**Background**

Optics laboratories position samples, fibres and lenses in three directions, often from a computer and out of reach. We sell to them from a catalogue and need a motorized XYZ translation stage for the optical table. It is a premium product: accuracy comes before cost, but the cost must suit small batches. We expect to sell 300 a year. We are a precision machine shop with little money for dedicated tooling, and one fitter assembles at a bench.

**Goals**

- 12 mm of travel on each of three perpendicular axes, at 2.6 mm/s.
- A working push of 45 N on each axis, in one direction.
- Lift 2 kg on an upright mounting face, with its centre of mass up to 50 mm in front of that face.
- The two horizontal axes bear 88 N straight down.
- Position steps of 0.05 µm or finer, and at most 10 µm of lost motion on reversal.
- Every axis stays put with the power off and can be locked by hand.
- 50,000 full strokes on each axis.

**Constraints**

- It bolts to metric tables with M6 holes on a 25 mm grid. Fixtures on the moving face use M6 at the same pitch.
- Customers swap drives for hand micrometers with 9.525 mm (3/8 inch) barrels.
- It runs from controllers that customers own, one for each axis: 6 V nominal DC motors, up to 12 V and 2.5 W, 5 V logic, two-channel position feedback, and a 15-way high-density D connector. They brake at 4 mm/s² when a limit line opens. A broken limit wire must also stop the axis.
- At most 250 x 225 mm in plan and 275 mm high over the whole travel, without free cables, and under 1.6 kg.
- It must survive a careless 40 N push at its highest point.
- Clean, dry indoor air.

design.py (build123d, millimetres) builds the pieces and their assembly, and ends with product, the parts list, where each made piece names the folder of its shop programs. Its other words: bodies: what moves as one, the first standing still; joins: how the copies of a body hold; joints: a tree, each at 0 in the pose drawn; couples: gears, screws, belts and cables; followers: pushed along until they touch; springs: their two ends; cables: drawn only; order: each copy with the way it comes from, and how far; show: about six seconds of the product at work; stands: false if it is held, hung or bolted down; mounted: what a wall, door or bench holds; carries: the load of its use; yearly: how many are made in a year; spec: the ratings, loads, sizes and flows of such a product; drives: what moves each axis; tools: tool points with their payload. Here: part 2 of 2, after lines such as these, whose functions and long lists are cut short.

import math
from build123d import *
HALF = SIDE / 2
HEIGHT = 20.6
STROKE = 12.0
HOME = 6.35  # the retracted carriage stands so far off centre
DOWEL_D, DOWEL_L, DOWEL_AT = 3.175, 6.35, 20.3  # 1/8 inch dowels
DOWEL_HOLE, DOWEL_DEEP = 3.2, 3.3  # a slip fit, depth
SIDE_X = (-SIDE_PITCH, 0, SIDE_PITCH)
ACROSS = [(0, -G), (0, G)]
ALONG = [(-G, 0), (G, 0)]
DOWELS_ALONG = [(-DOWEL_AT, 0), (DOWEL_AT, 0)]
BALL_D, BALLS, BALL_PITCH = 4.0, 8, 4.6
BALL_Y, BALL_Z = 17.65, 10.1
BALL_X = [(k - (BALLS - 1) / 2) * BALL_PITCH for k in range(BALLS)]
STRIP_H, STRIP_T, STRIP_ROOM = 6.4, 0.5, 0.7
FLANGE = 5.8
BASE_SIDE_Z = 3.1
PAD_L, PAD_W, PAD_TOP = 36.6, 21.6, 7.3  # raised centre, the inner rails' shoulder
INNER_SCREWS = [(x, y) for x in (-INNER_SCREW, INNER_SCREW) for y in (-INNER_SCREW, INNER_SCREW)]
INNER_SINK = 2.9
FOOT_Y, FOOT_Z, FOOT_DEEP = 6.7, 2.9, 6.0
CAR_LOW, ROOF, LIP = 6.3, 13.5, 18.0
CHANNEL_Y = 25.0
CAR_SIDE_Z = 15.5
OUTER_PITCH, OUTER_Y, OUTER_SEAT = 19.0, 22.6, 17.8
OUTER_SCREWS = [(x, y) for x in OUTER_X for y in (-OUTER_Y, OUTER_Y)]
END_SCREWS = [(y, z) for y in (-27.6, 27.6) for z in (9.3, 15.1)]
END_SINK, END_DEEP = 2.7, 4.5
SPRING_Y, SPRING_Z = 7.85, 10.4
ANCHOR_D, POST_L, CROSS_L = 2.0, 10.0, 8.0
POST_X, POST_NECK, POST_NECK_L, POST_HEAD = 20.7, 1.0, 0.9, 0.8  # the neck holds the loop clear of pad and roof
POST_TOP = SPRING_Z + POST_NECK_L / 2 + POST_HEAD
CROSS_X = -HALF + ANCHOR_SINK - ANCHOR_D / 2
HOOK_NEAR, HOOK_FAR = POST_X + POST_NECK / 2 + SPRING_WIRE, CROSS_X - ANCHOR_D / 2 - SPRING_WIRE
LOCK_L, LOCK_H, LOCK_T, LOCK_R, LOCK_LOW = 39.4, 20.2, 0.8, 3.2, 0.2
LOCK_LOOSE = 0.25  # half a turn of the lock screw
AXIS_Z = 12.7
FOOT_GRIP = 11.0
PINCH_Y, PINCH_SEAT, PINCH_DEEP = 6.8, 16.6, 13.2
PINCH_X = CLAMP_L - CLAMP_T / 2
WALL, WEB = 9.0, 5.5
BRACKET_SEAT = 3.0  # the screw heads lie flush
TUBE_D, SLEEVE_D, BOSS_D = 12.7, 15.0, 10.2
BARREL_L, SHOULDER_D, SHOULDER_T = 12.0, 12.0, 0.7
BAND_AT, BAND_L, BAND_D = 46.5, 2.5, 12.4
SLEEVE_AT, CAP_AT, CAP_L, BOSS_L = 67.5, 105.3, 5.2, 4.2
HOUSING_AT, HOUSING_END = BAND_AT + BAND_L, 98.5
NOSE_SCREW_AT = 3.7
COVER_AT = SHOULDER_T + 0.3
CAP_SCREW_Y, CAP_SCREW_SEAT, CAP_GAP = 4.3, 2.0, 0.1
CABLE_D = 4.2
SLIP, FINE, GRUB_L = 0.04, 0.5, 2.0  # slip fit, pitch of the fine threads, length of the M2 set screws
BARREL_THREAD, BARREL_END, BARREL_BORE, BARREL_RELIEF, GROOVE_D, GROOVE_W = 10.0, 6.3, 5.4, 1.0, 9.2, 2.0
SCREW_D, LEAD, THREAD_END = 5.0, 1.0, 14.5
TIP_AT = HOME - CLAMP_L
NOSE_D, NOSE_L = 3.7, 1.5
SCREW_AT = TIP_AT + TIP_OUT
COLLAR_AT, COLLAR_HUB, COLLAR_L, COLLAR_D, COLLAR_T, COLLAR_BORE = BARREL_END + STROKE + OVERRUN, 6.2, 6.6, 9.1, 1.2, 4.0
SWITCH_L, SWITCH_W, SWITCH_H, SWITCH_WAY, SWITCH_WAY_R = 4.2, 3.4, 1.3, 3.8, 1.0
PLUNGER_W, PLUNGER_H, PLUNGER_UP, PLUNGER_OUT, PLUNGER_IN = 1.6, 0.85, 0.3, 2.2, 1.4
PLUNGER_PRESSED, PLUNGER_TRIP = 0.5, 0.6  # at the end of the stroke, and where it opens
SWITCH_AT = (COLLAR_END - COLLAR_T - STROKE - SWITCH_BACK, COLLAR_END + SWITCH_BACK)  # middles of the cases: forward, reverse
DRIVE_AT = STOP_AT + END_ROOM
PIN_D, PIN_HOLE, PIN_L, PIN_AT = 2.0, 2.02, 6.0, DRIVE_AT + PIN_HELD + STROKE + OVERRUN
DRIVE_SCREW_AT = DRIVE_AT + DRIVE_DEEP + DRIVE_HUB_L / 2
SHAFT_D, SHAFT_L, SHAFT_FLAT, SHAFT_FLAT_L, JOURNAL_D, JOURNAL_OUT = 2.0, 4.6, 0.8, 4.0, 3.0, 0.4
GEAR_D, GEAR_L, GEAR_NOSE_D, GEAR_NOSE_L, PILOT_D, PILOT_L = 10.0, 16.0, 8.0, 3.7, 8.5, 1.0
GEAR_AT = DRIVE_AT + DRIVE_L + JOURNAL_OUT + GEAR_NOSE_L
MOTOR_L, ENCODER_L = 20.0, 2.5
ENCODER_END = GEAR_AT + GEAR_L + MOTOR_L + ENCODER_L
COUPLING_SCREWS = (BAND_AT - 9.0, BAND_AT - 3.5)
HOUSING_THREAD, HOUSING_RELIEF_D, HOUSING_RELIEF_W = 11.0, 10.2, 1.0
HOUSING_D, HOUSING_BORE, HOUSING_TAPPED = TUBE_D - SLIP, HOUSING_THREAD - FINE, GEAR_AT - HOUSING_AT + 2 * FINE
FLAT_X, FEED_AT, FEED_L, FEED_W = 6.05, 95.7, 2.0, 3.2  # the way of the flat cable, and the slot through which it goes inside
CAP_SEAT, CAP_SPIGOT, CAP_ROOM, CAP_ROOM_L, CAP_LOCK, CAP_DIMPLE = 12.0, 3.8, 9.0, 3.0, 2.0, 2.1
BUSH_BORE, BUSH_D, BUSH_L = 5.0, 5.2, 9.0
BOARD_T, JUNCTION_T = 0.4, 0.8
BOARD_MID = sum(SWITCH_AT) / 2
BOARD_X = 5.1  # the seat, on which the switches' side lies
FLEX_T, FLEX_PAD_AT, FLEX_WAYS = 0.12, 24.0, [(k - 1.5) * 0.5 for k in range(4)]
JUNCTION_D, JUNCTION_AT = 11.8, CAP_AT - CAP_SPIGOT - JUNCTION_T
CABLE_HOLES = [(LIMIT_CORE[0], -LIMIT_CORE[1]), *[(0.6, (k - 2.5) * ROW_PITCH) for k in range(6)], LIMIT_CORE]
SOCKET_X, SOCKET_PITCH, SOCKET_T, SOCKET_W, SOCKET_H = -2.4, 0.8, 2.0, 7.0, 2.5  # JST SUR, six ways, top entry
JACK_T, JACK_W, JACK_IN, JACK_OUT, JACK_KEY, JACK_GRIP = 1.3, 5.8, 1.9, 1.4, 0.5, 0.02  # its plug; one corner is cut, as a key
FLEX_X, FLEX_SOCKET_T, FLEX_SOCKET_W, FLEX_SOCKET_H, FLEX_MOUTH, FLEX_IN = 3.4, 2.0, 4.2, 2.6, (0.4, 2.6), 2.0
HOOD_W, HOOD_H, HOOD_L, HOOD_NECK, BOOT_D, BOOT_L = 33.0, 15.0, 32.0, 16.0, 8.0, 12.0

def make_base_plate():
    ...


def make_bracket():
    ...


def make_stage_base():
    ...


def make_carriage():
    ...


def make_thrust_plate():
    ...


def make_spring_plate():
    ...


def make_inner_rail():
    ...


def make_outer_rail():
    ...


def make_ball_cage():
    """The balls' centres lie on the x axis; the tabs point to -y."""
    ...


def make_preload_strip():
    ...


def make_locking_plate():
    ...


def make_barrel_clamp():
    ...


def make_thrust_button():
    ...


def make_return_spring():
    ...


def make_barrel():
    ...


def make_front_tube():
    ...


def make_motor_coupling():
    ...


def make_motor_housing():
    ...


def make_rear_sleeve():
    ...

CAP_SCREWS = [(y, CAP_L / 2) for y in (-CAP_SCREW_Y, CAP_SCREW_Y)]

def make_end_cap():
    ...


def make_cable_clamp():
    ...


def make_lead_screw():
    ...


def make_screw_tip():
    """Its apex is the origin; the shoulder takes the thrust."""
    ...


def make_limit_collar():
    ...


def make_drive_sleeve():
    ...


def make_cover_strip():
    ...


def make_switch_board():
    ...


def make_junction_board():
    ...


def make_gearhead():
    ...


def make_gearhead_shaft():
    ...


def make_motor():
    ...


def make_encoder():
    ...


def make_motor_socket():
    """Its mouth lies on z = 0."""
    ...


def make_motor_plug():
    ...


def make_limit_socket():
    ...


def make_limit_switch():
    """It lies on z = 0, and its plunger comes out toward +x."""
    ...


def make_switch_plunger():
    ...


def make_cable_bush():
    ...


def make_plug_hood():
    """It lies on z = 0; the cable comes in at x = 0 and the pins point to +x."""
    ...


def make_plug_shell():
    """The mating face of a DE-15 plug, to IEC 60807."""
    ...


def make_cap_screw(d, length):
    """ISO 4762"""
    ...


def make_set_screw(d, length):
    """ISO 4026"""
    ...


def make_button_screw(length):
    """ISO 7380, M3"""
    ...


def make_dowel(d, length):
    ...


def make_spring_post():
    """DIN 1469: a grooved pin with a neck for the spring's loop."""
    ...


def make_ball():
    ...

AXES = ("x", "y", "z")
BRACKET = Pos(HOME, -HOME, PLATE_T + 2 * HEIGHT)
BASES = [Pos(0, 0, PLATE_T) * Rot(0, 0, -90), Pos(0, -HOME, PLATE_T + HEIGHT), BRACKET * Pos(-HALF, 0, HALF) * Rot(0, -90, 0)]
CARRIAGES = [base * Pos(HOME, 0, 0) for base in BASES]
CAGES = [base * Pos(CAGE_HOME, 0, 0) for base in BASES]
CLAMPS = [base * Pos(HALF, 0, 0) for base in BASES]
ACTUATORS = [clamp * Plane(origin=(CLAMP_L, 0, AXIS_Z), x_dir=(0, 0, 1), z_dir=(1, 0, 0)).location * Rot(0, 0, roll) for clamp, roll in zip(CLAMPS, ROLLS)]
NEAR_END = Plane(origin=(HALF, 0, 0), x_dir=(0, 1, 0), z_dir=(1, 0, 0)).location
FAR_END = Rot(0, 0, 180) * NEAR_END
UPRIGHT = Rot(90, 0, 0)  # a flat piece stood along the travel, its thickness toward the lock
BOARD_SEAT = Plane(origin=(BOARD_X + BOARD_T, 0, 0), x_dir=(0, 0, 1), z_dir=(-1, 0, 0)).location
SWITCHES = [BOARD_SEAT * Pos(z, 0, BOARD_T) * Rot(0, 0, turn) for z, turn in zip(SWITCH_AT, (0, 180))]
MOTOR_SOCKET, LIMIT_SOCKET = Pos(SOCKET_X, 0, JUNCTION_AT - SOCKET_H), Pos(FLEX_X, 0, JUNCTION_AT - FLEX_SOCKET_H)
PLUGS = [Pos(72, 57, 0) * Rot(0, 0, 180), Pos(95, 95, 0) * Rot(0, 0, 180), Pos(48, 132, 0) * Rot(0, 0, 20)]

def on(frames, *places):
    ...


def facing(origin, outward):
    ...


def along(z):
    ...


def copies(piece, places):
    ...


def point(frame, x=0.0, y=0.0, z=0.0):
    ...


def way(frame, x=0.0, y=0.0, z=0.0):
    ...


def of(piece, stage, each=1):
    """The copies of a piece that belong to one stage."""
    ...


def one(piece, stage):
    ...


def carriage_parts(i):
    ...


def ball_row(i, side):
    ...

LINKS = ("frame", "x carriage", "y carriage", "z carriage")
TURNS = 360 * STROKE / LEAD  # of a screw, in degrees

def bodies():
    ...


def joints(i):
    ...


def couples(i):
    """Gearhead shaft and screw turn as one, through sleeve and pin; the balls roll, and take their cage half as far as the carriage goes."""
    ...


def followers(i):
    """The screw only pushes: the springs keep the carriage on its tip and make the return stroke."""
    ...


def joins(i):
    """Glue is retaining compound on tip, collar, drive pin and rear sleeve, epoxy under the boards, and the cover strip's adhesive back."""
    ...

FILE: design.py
def springs(i):
    return [{"copy": copy, "from": [LINKS[i], point(BASES[i], HOOK_NEAR, y, SPRING_Z)], "to": [LINKS[i + 1], point(CARRIAGES[i], HOOK_FAR, y, SPRING_Z)]}
            for copy, y in zip(of("Return spring", i, 2), (-SPRING_Y, SPRING_Y))]


ROUTES = [[([14, -181, 20], [1, 0, -0.05]), ([66, -169, 12], [1, 0.5, -0.25]), ([125, -110, 2.1], [0.4, 1, 0]), ([140, -10, 2.1], [0, 1, 0]), ([110, 53, 4], [-1, 0.4, 0.1])],
          [([200, 3, 47], [1, 0.45, 0.15]), ([228, 10, 48], [1, -0.1, -0.1]), ([248, -45, 18], [-0.2, -1, -0.5]), ([205, -85, 2.1], [-1, 0, 0]), ([160, -25, 2.1], [0, 1, 0]), ([150, 65, 2.1], [-0.4, 1, 0])],
          [([-37, 3, 273], [0.1, 0.6, 1]), ([-20, 38, 295], [0.55, 0.85, 0]), ([5, 68, 240], [0.1, 0.15, -1]), ([15, 95, 70], [0.05, 0.2, -1]), ([24, 119, 17], [0.5, 0.5, -0.7])]]
CORES = ("white", "red", "yellow", "orange", "black", "green", "blue", "violet")  # forward, motor +, A, 5 V, ground, B, motor -, reverse
CORE_D, CORE_RING, CORE_TURNS = 0.6, 1.3, (-45, -90, -135, 180, 0, 135, 90, 45)
# The flat cable is folded and the gear motor's six leads are coiled behind the encoder, so that both are plugged in outside the sleeve
FOLD, COIL_R, MOTOR_LEAD_D = 0.7, 4.2, 0.4


def cables(i):
    frame, body, back, stripped = ACTUATORS[i], LINKS[i], way(ACTUATORS[i], z=1), CAP_AT + 0.5
    lead = [[body, point(frame, z=stripped), back], [body, point(frame, z=CAP_AT + CAP_L + BOSS_L), back],
            *[[body if k == 0 else "frame", spot, heading] for k, (spot, heading) in enumerate(ROUTES[i])],
            ["frame", point(PLUGS[i], z=HOOD_H / 2), way(PLUGS[i], 1)]]
    on_board, on_flat, on_band, inward, outward = BOARD_X + BOARD_T + FLEX_T / 2, FLAT_X + FLEX_T / 2, BAND_D / 2 + FLEX_T / 2, way(frame, -1), way(frame, 1)
    flat = [[body, point(frame, x, 0, z), heading] for x, z, heading in (
        (on_board, FLEX_PAD_AT, back), (on_flat, SWITCH_AT[1], back), (on_flat, BAND_AT - 3, back), (on_band, BAND_AT, back), (on_band, HOUSING_AT, back),
        (on_flat, HOUSING_AT + 3, back), (on_flat, FEED_AT - 1, back), (HOUSING_BORE / 2, FEED_AT - 0.3, inward), (0, FEED_AT - 0.6, inward),
        (-FOLD, FEED_AT - 0.6 + FOLD, back), (0, FEED_AT - 0.6 + 2 * FOLD, outward), (FLEX_X - 1, FEED_AT + 1.2, outward), (FLEX_X, JUNCTION_AT - FLEX_SOCKET_H, back))]
    turns = [(math.radians(a), z) for a, z in ((-60, 1.3), (0, 1.8), (60, 1.3), (115, 1.0))]
    leads = [[body, point(frame, 0, -COIL_R, ENCODER_END), way(frame, 0.6, 0, 1)],
             *[[body, point(frame, COIL_R * math.cos(a), COIL_R * math.sin(a), ENCODER_END + z), way(frame, -math.sin(a), math.cos(a))] for a, z in turns],
             [body, point(frame, SOCKET_X - 0.4, 1.6, ENCODER_END + 0.8), way(frame, 0, -1)], [body, point(frame * MOTOR_SOCKET, z=-JACK_OUT), back]]
    found = [{"d": CABLE_D, "finish": "black rubber", "through": lead}, {"d": FLEX_T, "finish": "white plastic", "through": flat},
             {"d": MOTOR_LEAD_D, "finish": "grey plastic", "through": leads}]
    for colour, (x, y), turn in zip(CORES, CABLE_HOLES, map(math.radians, CORE_TURNS)):
        gathered = (CORE_RING * math.cos(turn), CORE_RING * math.sin(turn))
        found.append({"d": CORE_D, "finish": f"{colour} plastic", "through": [
            [body, point(frame, x, y, JUNCTION_AT + JUNCTION_T), way(frame, gathered[0] - x, gathered[1] - y, 3)], [body, point(frame, *gathered, stripped), back]]})
    return found


def put(names, frame, heading, travel):
    return {"put": names, "from": way(frame, *heading), "travel": travel}


ABOVE, BELOW, NEAR, FAR, LOCK_SIDE, PRELOAD_SIDE = (0, 0, 1), (0, 0, -1), (1, 0, 0), (-1, 0, 0), (0, -1, 0), (0, 1, 0)
FRONT, REAR, CROWN, UNDERSIDE = BELOW, ABOVE, NEAR, FAR  # in an actuator


def stage_steps(i):
    """The loaded cages stand in their slots while the rails slide on. The springs are pinned to their plate slack and hooked on
    the posts while the base is still open; the plate is drawn back over the inner rails and rests on their steps until the carriage meets it.
    The screws of the preload-side rail stay loose until the preload is set, on the forward stop.
    """
    f, axis, ends = BASES[i], AXES[i], of("End plate screw", i, 8)
    rows, pinned = [], []
    for k, side in enumerate((LOCK_SIDE, PRELOAD_SIDE)):
        cage, *balls = ball_row(i, k)
        rows += [{"group": f"{axis} ball row {k + 1}", "steps": [{"put": [cage]}, put(balls, f, side, 6)]}, put([f"@{axis} ball row {k + 1}"], f, ABOVE, 12)]
        pinned += [{"group": f"{axis} spring {k + 1}", "steps": [{"put": [of("Return spring", i, 2)[k]]}, put([of("Spring pin", i, 2)[k]], f, side, 10)]},
                   put([f"@{axis} spring {k + 1}"], f, FAR, 50)]
    return [{"group": f"{axis} stage", "steps": [
        {"put": of("Stage base", i)}, put(of("Spring post", i, 2), f, ABOVE, 12), *rows, put(of("Inner rail", i, 2), f, NEAR, 54), put(of("Inner rail screw", i, 4), f, BELOW, 12),
        {"group": f"{axis} spring end", "steps": [{"put": of("Spring plate", i)}, *pinned]}, put([f"@{axis} spring end"], f, ABOVE, 12),
        {"group": f"{axis} top", "steps": [
            {"put": of("Carriage", i)}, put(of("Outer rail", i, 2), f, BELOW, 12), put(of("Outer rail screw", i, 6), f, ABOVE, 14), put(of("Preload strip", i), f, BELOW, 12)]},
        put([f"@{axis} top"], f, NEAR, 62), put(ends[4:], f, FAR, 16),
        {"group": f"{axis} thrust end", "steps": [{"put": of("Thrust plate", i)}, put(of("Thrust button", i), f, NEAR, 8)]},
        put([f"@{axis} thrust end"], f, NEAR, 12), put(ends[:4], f, NEAR, 12), put(of("Preload screw", i, 3), f, PRELOAD_SIDE, 10),
        put(of("Barrel clamp", i), f, NEAR, 12), put(of("Foot screw", i, 2), f, NEAR, 28),
        put(of("Locking plate", i), f, LOCK_SIDE, 8), put(of("Plate screw", i, 3), f, LOCK_SIDE, 8), put(of("Lock screw", i), f, LOCK_SIDE, 8)]}]


def actuator_steps(i):
    """Every fine thread is tightened in the open. The two halves then slide together, and the front one is turned until its board seat
    lines up with the sleeve's slot. The cable is threaded through the cap and soldered to the junction board on the bench.
    """
    f, axis = ACTUATORS[i], AXES[i]
    return [{"group": f"{axis} actuator", "steps": [
        {"put": [one(piece, i) for piece in ("Gearhead", "Gearhead shaft", "Motor", "Encoder")]}, put(of("Drive sleeve", i), f, FRONT, 10),
        put(of("Sleeve screw", i), f, CROWN, 6), put(of("Motor coupling", i), f, FRONT, 30), put(of("Motor housing", i), f, REAR, 48), put(of("Rear sleeve", i), f, REAR, 34),
        {"group": f"{axis} front half", "steps": [
            {"put": of("Front tube", i)},
            {"group": f"{axis} nose", "steps": [
                {"put": of("Lead screw", i)}, put(of("Screw tip", i), f, FRONT, 6), put(of("Limit collar", i), f, REAR, 28),
                put(of("Drive pin", i), f, PRELOAD_SIDE, 8), put(of("Barrel", i), f, FRONT, 22)]},
            put([f"@{axis} nose"], f, FRONT, 48), put(of("Nose screw", i), f, CROWN, 6)]},
        put([f"@{axis} front half"], f, FRONT, 22), put(of("Coupling screw", i, 2), f, UNDERSIDE, 6),
        {"group": f"{axis} limits", "steps": [
            {"put": of("Switch board", i)}, *[put([switch, plunger], f, UNDERSIDE, 5) for switch, plunger in zip(of("Limit switch", i, 2), of("Switch plunger", i, 2))]]},
        put([f"@{axis} limits"], f, CROWN, 8),
        {"group": f"{axis} cable end", "steps": [
            {"put": of("Junction board", i)}, put([one("Motor socket", i), one("Limit socket", i)], f, FRONT, 5), put(of("End cap", i), f, REAR, 6),
            put(of("Cable bush", i), f, CROWN, 10), put(of("Cable clamp", i), f, CROWN, 10), put(of("Cap screw", i, 2), f, CROWN, 12), put(of("Motor plug", i), f, FRONT, 5)]},
        put([f"@{axis} cable end"], f, REAR, 12), put(of("Cap set screw", i), f, UNDERSIDE, 6), put(of("Cover strip", i), f, CROWN, 8)]},
        put([f"@{axis} actuator"], f, REAR, 18), put(of("Pinch screw", i), BASES[i], ABOVE, 14)]


def stacking_steps(i, dowels):
    """The carriage is pushed to the middle, where its access holes stand over the screws."""
    f = BASES[i]
    centred = {copy: way(f, -HOME) for copy in carriage_parts(i) + of("Lock screw", i)}
    return [put(of("Alignment dowel", dowels, 2), f, ABOVE, 8), *stage_steps(i), put([f"@{AXES[i]} stage"], f, ABOVE, 10),
            {**put(of("Stacking screw", i, 2), f, ABOVE, 30), "aside": centred}]


def order():
    return [{"put": ["Base plate-1"]}, *stacking_steps(0, 0), *actuator_steps(0), *stacking_steps(1, 1), *actuator_steps(1),
            put(of("Alignment dowel", 2, 2), BRACKET, ABOVE, 8), put(["Bracket-1"], BRACKET, ABOVE, 10), put(of("Bracket screw", 0, 2), BRACKET, ABOVE, 70),
            *stacking_steps(2, 3), *actuator_steps(2),
            *[put([one("Plug hood", i), one("Plug shell", i)], PLUGS[i], ABOVE, 20) for i in range(3)]]


def thread(male, d, pitch, z0, z1):
    return {"male": male, "d": d, "pitch": pitch, "from": [0, 0, z0], "to": [0, 0, z1]}


def made(name, material, finish, **more):
    return {name: {"folder": name.lower().replace(" ", "_"), "material": material, "finish": finish, **more}}


ALU, BLACK, BRONZE, RACE = "aluminium 6061-T6", "black anodised", "phosphor bronze", "bearing steel 100Cr6"
RAIL_STEEL = "case-hardening steel 16MnCr5"
RATED, PEAK, SPEED = 0.065, 0.11, 2.6  # N m at the screw, mm/s
GEARMOTOR = ("DC servo gear motor 10 mm, 6 V (12 V PWM), coreless, 12 ohm, 5.2 mN m/A, 0.27 A continuous, planetary gearbox 67.49:1 of 73%, "
             f"{RATED:g} N m rated, {PEAK:g} N m peak, backlash 1.5 degrees at most, encoder 512 counts, six leads")  # built to order
SWITCH = f"side-push detector limit switch {SWITCH_L:g} x {SWITCH_W:g} x {SWITCH_H:g}, SMD, normally closed, 5 V 10 mA, 0.3 N, opens at {PLUNGER_TRIP:g} of {PLUNGER_OUT:g} mm"
PLUG = "moulded DE-15 plug (HD15 male) with identification resistor and a pull-up resistor from pin 10 to each of pins 2 and 3, on a 0.5 m cable of 8 x 0.08 mm2"


def black_screw(size):
    return {"bought": size, "finish": "blackened steel"}


if __name__ == "__main__":
    sides = (-1, 1)
    dowel_low = [Pos(x, y, -DOWEL_DEEP) for x, y in DOWELS_ALONG]
    dowel_places = on(BASES[:1], *dowel_low) + on(CARRIAGES[:2], *[along(HEIGHT) * p for p in dowel_low]) + on(BASES[2:], *dowel_low)
    assembly = Compound(children=[
        Location() * make_base_plate(),  # Base plate-1
        BRACKET * make_bracket(),  # Bracket-1
        *copies(make_dowel(DOWEL_D, DOWEL_L), dowel_places),  # Alignment dowel
        *copies(make_cap_screw(6, 12), on(BASES, *[Pos(x, y, FLANGE) for x, y in ALONG])),  # Stacking screw
        *copies(make_cap_screw(6, 10), on([BRACKET], *[Pos(x, y, BRACKET_SEAT) for x, y in ACROSS])),  # Bracket screw
        *copies(make_stage_base(), BASES),  # Stage base
        *copies(make_inner_rail(), on(BASES, *[Rot(0, 0, a) * Pos(0, PAD_W / 2, FLANGE) for a in (180, 0)])),  # Inner rail
        *copies(make_cap_screw(2.5, 6), on(BASES, *[facing((x, y, INNER_SINK), (0, 0, -1)) for x, y in INNER_SCREWS])),  # Inner rail screw
        *copies(make_spring_post(), on(BASES, *[Pos(POST_X, s * SPRING_Y, POST_TOP - POST_L) for s in sides])),  # Spring post
        *copies(make_return_spring(), on(BASES, *[Plane(origin=(HOOK_NEAR, s * SPRING_Y, SPRING_Z), x_dir=(0, 1, 0), z_dir=(-1, 0, 0)).location for s in sides])),  # Return spring
        *copies(make_ball_cage(), on(CAGES, *[Pos(0, s * BALL_Y, BALL_Z) * UPRIGHT for s in sides])),  # Ball cage
        *copies(make_ball(), on(CAGES, *[Pos(x, s * BALL_Y, BALL_Z) * UPRIGHT for s in sides for x in BALL_X])),  # Guide ball
        *copies(make_carriage(), CARRIAGES),  # Carriage
        *copies(make_outer_rail(), on(CARRIAGES, *[Rot(0, 0, a) * Pos(0, CHANNEL_Y, ROOF) * Rot(180, 0, 0) for a in (180, 0)])),  # Outer rail
        *copies(make_cap_screw(2.5, 8), on(CARRIAGES, *[Pos(x, y, OUTER_SEAT) for x, y in OUTER_SCREWS])),  # Outer rail screw
        *copies(make_preload_strip(), on(CARRIAGES, Pos(0, CHANNEL_Y + STRIP_T, BALL_Z) * UPRIGHT)),  # Preload strip
        *copies(make_set_screw(3, 4), on(CARRIAGES, *[facing((x, CHANNEL_Y + STRIP_T + 4, BALL_Z), (0, 1, 0)) for x in SIDE_X])),  # Preload screw
        *copies(make_thrust_plate(), on(CARRIAGES, NEAR_END)),  # Thrust plate
        *copies(make_thrust_button(), on(CARRIAGES, NEAR_END * Pos(0, AXIS_Z, 0))),  # Thrust button
        *copies(make_spring_plate(), on(CARRIAGES, FAR_END)),  # Spring plate
        *copies(make_cap_screw(2.5, 6), on(on(CARRIAGES, NEAR_END, FAR_END), *[Pos(y, z, -END_SINK) for y, z in END_SCREWS])),  # End plate screw
        *copies(make_dowel(ANCHOR_D, CROSS_L), on(CARRIAGES, *[facing((CROSS_X, s * SPRING_Y - CROSS_L / 2, SPRING_Z), (0, 1, 0)) for s in sides])),  # Spring pin
        *copies(make_locking_plate(), on(BASES, Pos(0, -HALF, 0) * UPRIGHT)),  # Locking plate
        *copies(make_button_screw(5), on(BASES, *[Pos(x, -HALF - LOCK_T, BASE_SIDE_Z) * UPRIGHT for x in SIDE_X])),  # Plate screw
        *copies(make_button_screw(5), on(CARRIAGES, Pos(0, -HALF - LOCK_T - LOCK_LOOSE, CAR_SIDE_Z) * UPRIGHT)),  # Lock screw
        *copies(make_barrel_clamp(), CLAMPS),  # Barrel clamp
        *copies(make_cap_screw(2.5, 16), on(CLAMPS, *[facing((FOOT_GRIP, s * FOOT_Y, FOOT_Z), (1, 0, 0)) for s in sides])),  # Foot screw
        *copies(make_cap_screw(2.5, 8), on(CLAMPS, Pos(PINCH_X, PINCH_Y, PINCH_SEAT))),  # Pinch screw
        *copies(make_barrel(), ACTUATORS),  # Barrel
        *copies(make_lead_screw(), on(ACTUATORS, along(SCREW_AT))),  # Lead screw
        *copies(make_screw_tip(), on(ACTUATORS, along(TIP_AT))),  # Screw tip
        *copies(make_limit_collar(), on(ACTUATORS, along(COLLAR_AT))),  # Limit collar
        *copies(make_dowel(PIN_D, PIN_L), on(ACTUATORS, facing((0, -PIN_L / 2, PIN_AT), (0, 1, 0)))),  # Drive pin
        *copies(make_drive_sleeve(), on(ACTUATORS, along(DRIVE_AT))),  # Drive sleeve
        *copies(make_set_screw(2, GRUB_L), on(ACTUATORS, facing((SHAFT_FLAT + GRUB_L, 0, DRIVE_SCREW_AT), (1, 0, 0)))),  # Sleeve screw
        *copies(make_gearhead_shaft(), on(ACTUATORS, along(GEAR_AT))),  # Gearhead shaft
        *copies(make_gearhead(), on(ACTUATORS, along(GEAR_AT))),  # Gearhead
        *copies(make_motor(), on(ACTUATORS, along(GEAR_AT + GEAR_L))),  # Motor
        *copies(make_encoder(), on(ACTUATORS, along(ENCODER_END - ENCODER_L))),  # Encoder
        *copies(make_junction_board(), on(ACTUATORS, along(JUNCTION_AT))),  # Junction board
        *copies(make_motor_socket(), on(ACTUATORS, MOTOR_SOCKET)),  # Motor socket
        *copies(make_motor_plug(), on(ACTUATORS, MOTOR_SOCKET)),  # Motor plug
        *copies(make_limit_socket(), on(ACTUATORS, LIMIT_SOCKET)),  # Limit socket
        *copies(make_front_tube(), on(ACTUATORS, along(SHOULDER_T))),  # Front tube
        *copies(make_set_screw(2, GRUB_L), on(ACTUATORS, facing((GROOVE_D / 2 + GRUB_L, 0, NOSE_SCREW_AT), (1, 0, 0)))),  # Nose screw
        *copies(make_motor_coupling(), on(ACTUATORS, along(BAND_AT))),  # Motor coupling
        *copies(make_motor_housing(), on(ACTUATORS, along(HOUSING_AT))),  # Motor housing
        *copies(make_set_screw(2, GRUB_L), on(ACTUATORS, *[facing((-TUBE_D / 2, 0, z), UNDERSIDE) for z in COUPLING_SCREWS])),  # Coupling screw
        *copies(make_rear_sleeve(), on(ACTUATORS, along(SLEEVE_AT))),  # Rear sleeve
        *copies(make_set_screw(2, GRUB_L), on(ACTUATORS, facing((-SLEEVE_D / 2, 0, CAP_AT - CAP_LOCK), UNDERSIDE))),  # Cap set screw
        *copies(make_switch_board(), on(ACTUATORS, BOARD_SEAT * Pos(BOARD_MID, 0, 0))),  # Switch board
        *copies(make_limit_switch(), on(ACTUATORS, *SWITCHES)),  # Limit switch
        *copies(make_switch_plunger(), on(ACTUATORS, SWITCHES[0], SWITCHES[1] * Pos(-PLUNGER_PRESSED, 0, 0))),  # Switch plunger
        *copies(make_cover_strip(), on(ACTUATORS, along(COVER_AT))),  # Cover strip
        *copies(make_end_cap(), on(ACTUATORS, along(CAP_AT))),  # End cap
        *copies(make_cable_bush(), on(ACTUATORS, along(CAP_AT + CAP_L + BOSS_L - BUSH_L))),  # Cable bush
        *copies(make_cable_clamp(), on(ACTUATORS, along(CAP_AT))),  # Cable clamp
        *copies(make_cap_screw(2, 6), on(ACTUATORS, *[facing((CAP_SCREW_SEAT, y, CAP_AT + z), (1, 0, 0)) for y, z in CAP_SCREWS])),  # Cap screw
        *copies(make_plug_hood(), PLUGS),  # Plug hood
        *copies(make_plug_shell(), on(PLUGS, Pos(BOOT_L + HOOD_L, 0, HOOD_H / 2))),  # Plug shell
    ])

product = {
    "name": "Motorised XYZ translation stage, 12 mm travel",
    "yearly": 300,
    "pieces": {
        **made("Base plate", ALU, BLACK), **made("Bracket", ALU, BLACK), **made("Stage base", ALU, BLACK), **made("Carriage", ALU, BLACK),
        **made("Thrust plate", ALU, BLACK), **made("Spring plate", ALU, BLACK), **made("Barrel clamp", ALU, BLACK),
        **made("Inner rail", RAIL_STEEL, "ground steel"), **made("Outer rail", RAIL_STEEL, "ground steel"), **made("Thrust button", RACE, "ground steel"),
        **made("Screw tip", RACE, "ground steel"),
        **made("Ball cage", "acetal (POM)", "white plastic"), **made("Preload strip", "stainless spring steel 301", "stainless steel"),
        **made("Return spring", "spring steel", "steel"), **made("Locking plate", "stainless spring steel 301", "brushed stainless steel"),
        **made("Barrel", BRONZE, "bronze", threads=[thread(False, SCREW_D, LEAD, -BARREL_L, 0), thread(True, BARREL_THREAD, FINE, NOSE_SCREW_AT + GROOVE_W / 2, BARREL_END)]),
        **made("Lead screw", "stainless steel 303", "stainless steel", threads=[thread(True, SCREW_D, LEAD, NOSE_L, THREAD_END - SCREW_AT)]),
        **made("Limit collar", BRONZE, "bronze"), **made("Drive sleeve", BRONZE, "bronze"),
        **made("Motor coupling", BRONZE, "bronze", threads=[thread(True, HOUSING_THREAD, FINE, BAND_L + HOUSING_RELIEF_W, GEAR_AT - BAND_AT)]),
        **made("Front tube", ALU, BLACK, threads=[thread(False, BARREL_THREAD, FINE, 0, BARREL_END - SHOULDER_T + 2 * FINE)]),
        **made("Motor housing", ALU, BLACK, threads=[thread(False, HOUSING_THREAD, FINE, 0, HOUSING_TAPPED)]),
        **made("Rear sleeve", ALU, BLACK), **made("End cap", ALU, BLACK), **made("Cable clamp", ALU, BLACK),
        **made("Cover strip", "PC", "black plastic"), **made("Switch board", "FR4", "green plastic"), **made("Junction board", "FR4", "green plastic"),
        "Gearhead": {"bought": GEARMOTOR, "material": "steel", "finish": "steel", "grams": 7.5, "threads": [thread(True, GEAR_NOSE_D, FINE, -PILOT_L, -GEAR_NOSE_L)]},
        "Gearhead shaft": {"bought": GEARMOTOR, "material": "stainless steel", "finish": "steel", "grams": 0.5},
        "Motor": {"bought": GEARMOTOR, "material": "steel", "finish": "nickel", "grams": 9},
        "Encoder": {"bought": GEARMOTOR, "material": "pbt", "finish": "black plastic", "grams": 0.6},
        "Limit switch": {"bought": SWITCH, "material": "pbt", "finish": "black plastic", "grams": 0.03},
        "Switch plunger": {"bought": SWITCH, "material": "pbt", "finish": "white plastic", "grams": 0.003},
        "Motor socket": {"bought": "board socket JST BM06B-SURS, 6 ways, 0.8 mm pitch, 0.5 A", "material": "PA6", "finish": "white plastic", "grams": 0.05},
        "Motor plug": {"bought": "keyed plug JST 06SUR, 6 ways, 0.5 A, on the gear motor's leads", "material": "PA6", "finish": "white plastic", "grams": 0.03},
        "Limit socket": {"bought": "flat cable socket, 4 ways, 0.5 mm pitch, top entry", "material": "PA6", "finish": "black plastic", "grams": 0.04},
        "Cable bush": {"bought": "neoprene cable sleeve 4.2 x 5.2 x 9", "material": "rubber CR", "finish": "black rubber", "grams": 0.1},
        "Plug hood": {"bought": PLUG, "material": "PVC", "finish": "black plastic", "grams": 38},  # the cable's mass is counted here
        "Plug shell": {"bought": PLUG, "material": "steel", "finish": "nickel", "grams": 3.5},
        "Alignment dowel": {"bought": "hardened dowel pin 1/8 x 1/4 inch", "material": "hardened steel, 60 HRC", "finish": "ground steel", "grams": 0.4},
        "Spring post": {"bought": f"grooved pin with neck DIN 1469 C {ANCHOR_D:g} x {POST_L:g}", "material": "steel", "finish": "steel", "grams": 0.23},
        "Drive pin": {"bought": f"hardened dowel pin {PIN_D:g} m6 x {PIN_L:g}, steel, ISO 8734", "material": "hardened steel, 60 HRC", "finish": "ground steel", "grams": 0.15},
        "Spring pin": {"bought": f"ISO2338 {ANCHOR_D:g}x{CROSS_L:g}", "finish": "steel"},
        "Guide ball": {"bought": f"BALL {BALL_D:g}"},
        "Stacking screw": black_screw("ISO4762 M6x12"), "Bracket screw": black_screw("ISO4762 M6x10"),
        "Inner rail screw": black_screw("ISO4762 M2.5x6"), "Outer rail screw": black_screw("ISO4762 M2.5x8"), "End plate screw": black_screw("ISO4762 M2.5x6"),
        "Foot screw": black_screw("ISO4762 M2.5x16"), "Pinch screw": black_screw("ISO4762 M2.5x8"), "Cap screw": black_screw("ISO4762 M2x6"),
        "Preload screw": {"bought": "ISO4026 M3x4", "finish": "stainless steel"},
        **{name: {"bought": f"ISO4026 M2x{GRUB_L:g}", "finish": "stainless steel"} for name in ("Nose screw", "Sleeve screw", "Coupling screw", "Cap set screw")},
        "Plate screw": {"bought": "ISO7380 M3x5", "finish": "stainless steel"}, "Lock screw": {"bought": "ISO7380 M3x5", "finish": "stainless steel"},  # the lock screw has a nylon patch
    },
    "bodies": bodies(),
    "joins": [join for i in range(3) for join in joins(i)],
    "joints": [joint for i in range(3) for joint in joints(i)],
    "couples": [couple for i in range(3) for couple in couples(i)],
    "followers": [follower for i in range(3) for follower in followers(i)],
    "springs": [spring for i in range(3) for spring in springs(i)],
    # The greased screw takes 0.42 N mm for each newton (friction 0.1) and locks itself. A thrust of 45 N and the springs' 55 N at full stroke
    # ask 0.042 N m: 0.16 A, and at 2.6 mm/s 7.7 V and 1.3 W. The drives only push; z is lifted by its springs, and so is rated for 2 kg.
    "drives": [{"joint": f"{axis} screw", "by": [one("Gearhead", i), one("Gearhead shaft", i)], "rated": RATED, "peak": PEAK, "speed": 360 * SPEED / LEAD, "brake": False}
               for i, axis in enumerate(AXES)],
    "tools": [{"on": "Carriage-3", "at": point(CARRIAGES[2], z=HEIGHT), "payload_kg": 2}],

    # Each axis has an outside servo controller, which limits its current and stops it at a limit; the stage has no stop button and no brake.
    # Motor rail: the controller's 2.5 W bridge, 6 V nominal (12 V at most by PWM), limited to 0.45 A: plug pins 7 (+) and 5 (-), cable, junction board, motor plug, motor.
    # Logic rail: the controller's 5 V, 20 mA: plug pins 10 (+) and 1 (ground), the limits' pull-ups in the plug, cable, junction board, motor plug, encoder.
    # Encoder A and B: motor plug, junction board, cable, pins 11 and 13, the controller's counter.
    # Forward and reverse limit: switch board, four-way flat cable, its socket, junction board, cable, pins 2 and 3. The switches hold their lines
    # to ground until they trip, and the pull-ups are in the plug, so a wire broken anywhere before it stops the axis too. Pin 9: the identification resistor in the plug.
    "cables": [cable for i in range(3) for cable in cables(i)],
    "order": order(),
    "show": [*[{"move": {f"{axis} screw": TURNS}, "seconds": 1.5} for axis in AXES], {"move": {f"{axis} screw": 0 for axis in AXES}, "seconds": 2}],
    "stands": False, "mounted": ["Base plate-1"],
    "carries": [{"on": ["Carriage-3"], "newtons": 20}],  # 2 kg on the springs of z
    "spec": {"grams": 1300, "volts": 6,
             "loads": [{"on": "Bracket-1", "newtons": 88, "way": [0, 0, -1], "at": point(BRACKET, z=WALL)}],  # 9 kg on the two flat axes
             "work": [{"drive": f"{axis} screw", "by": "motor", "out": axis, "travel": STROKE, "newtons": 45, "rated": 1000 * RATED} for axis in AXES]},
}
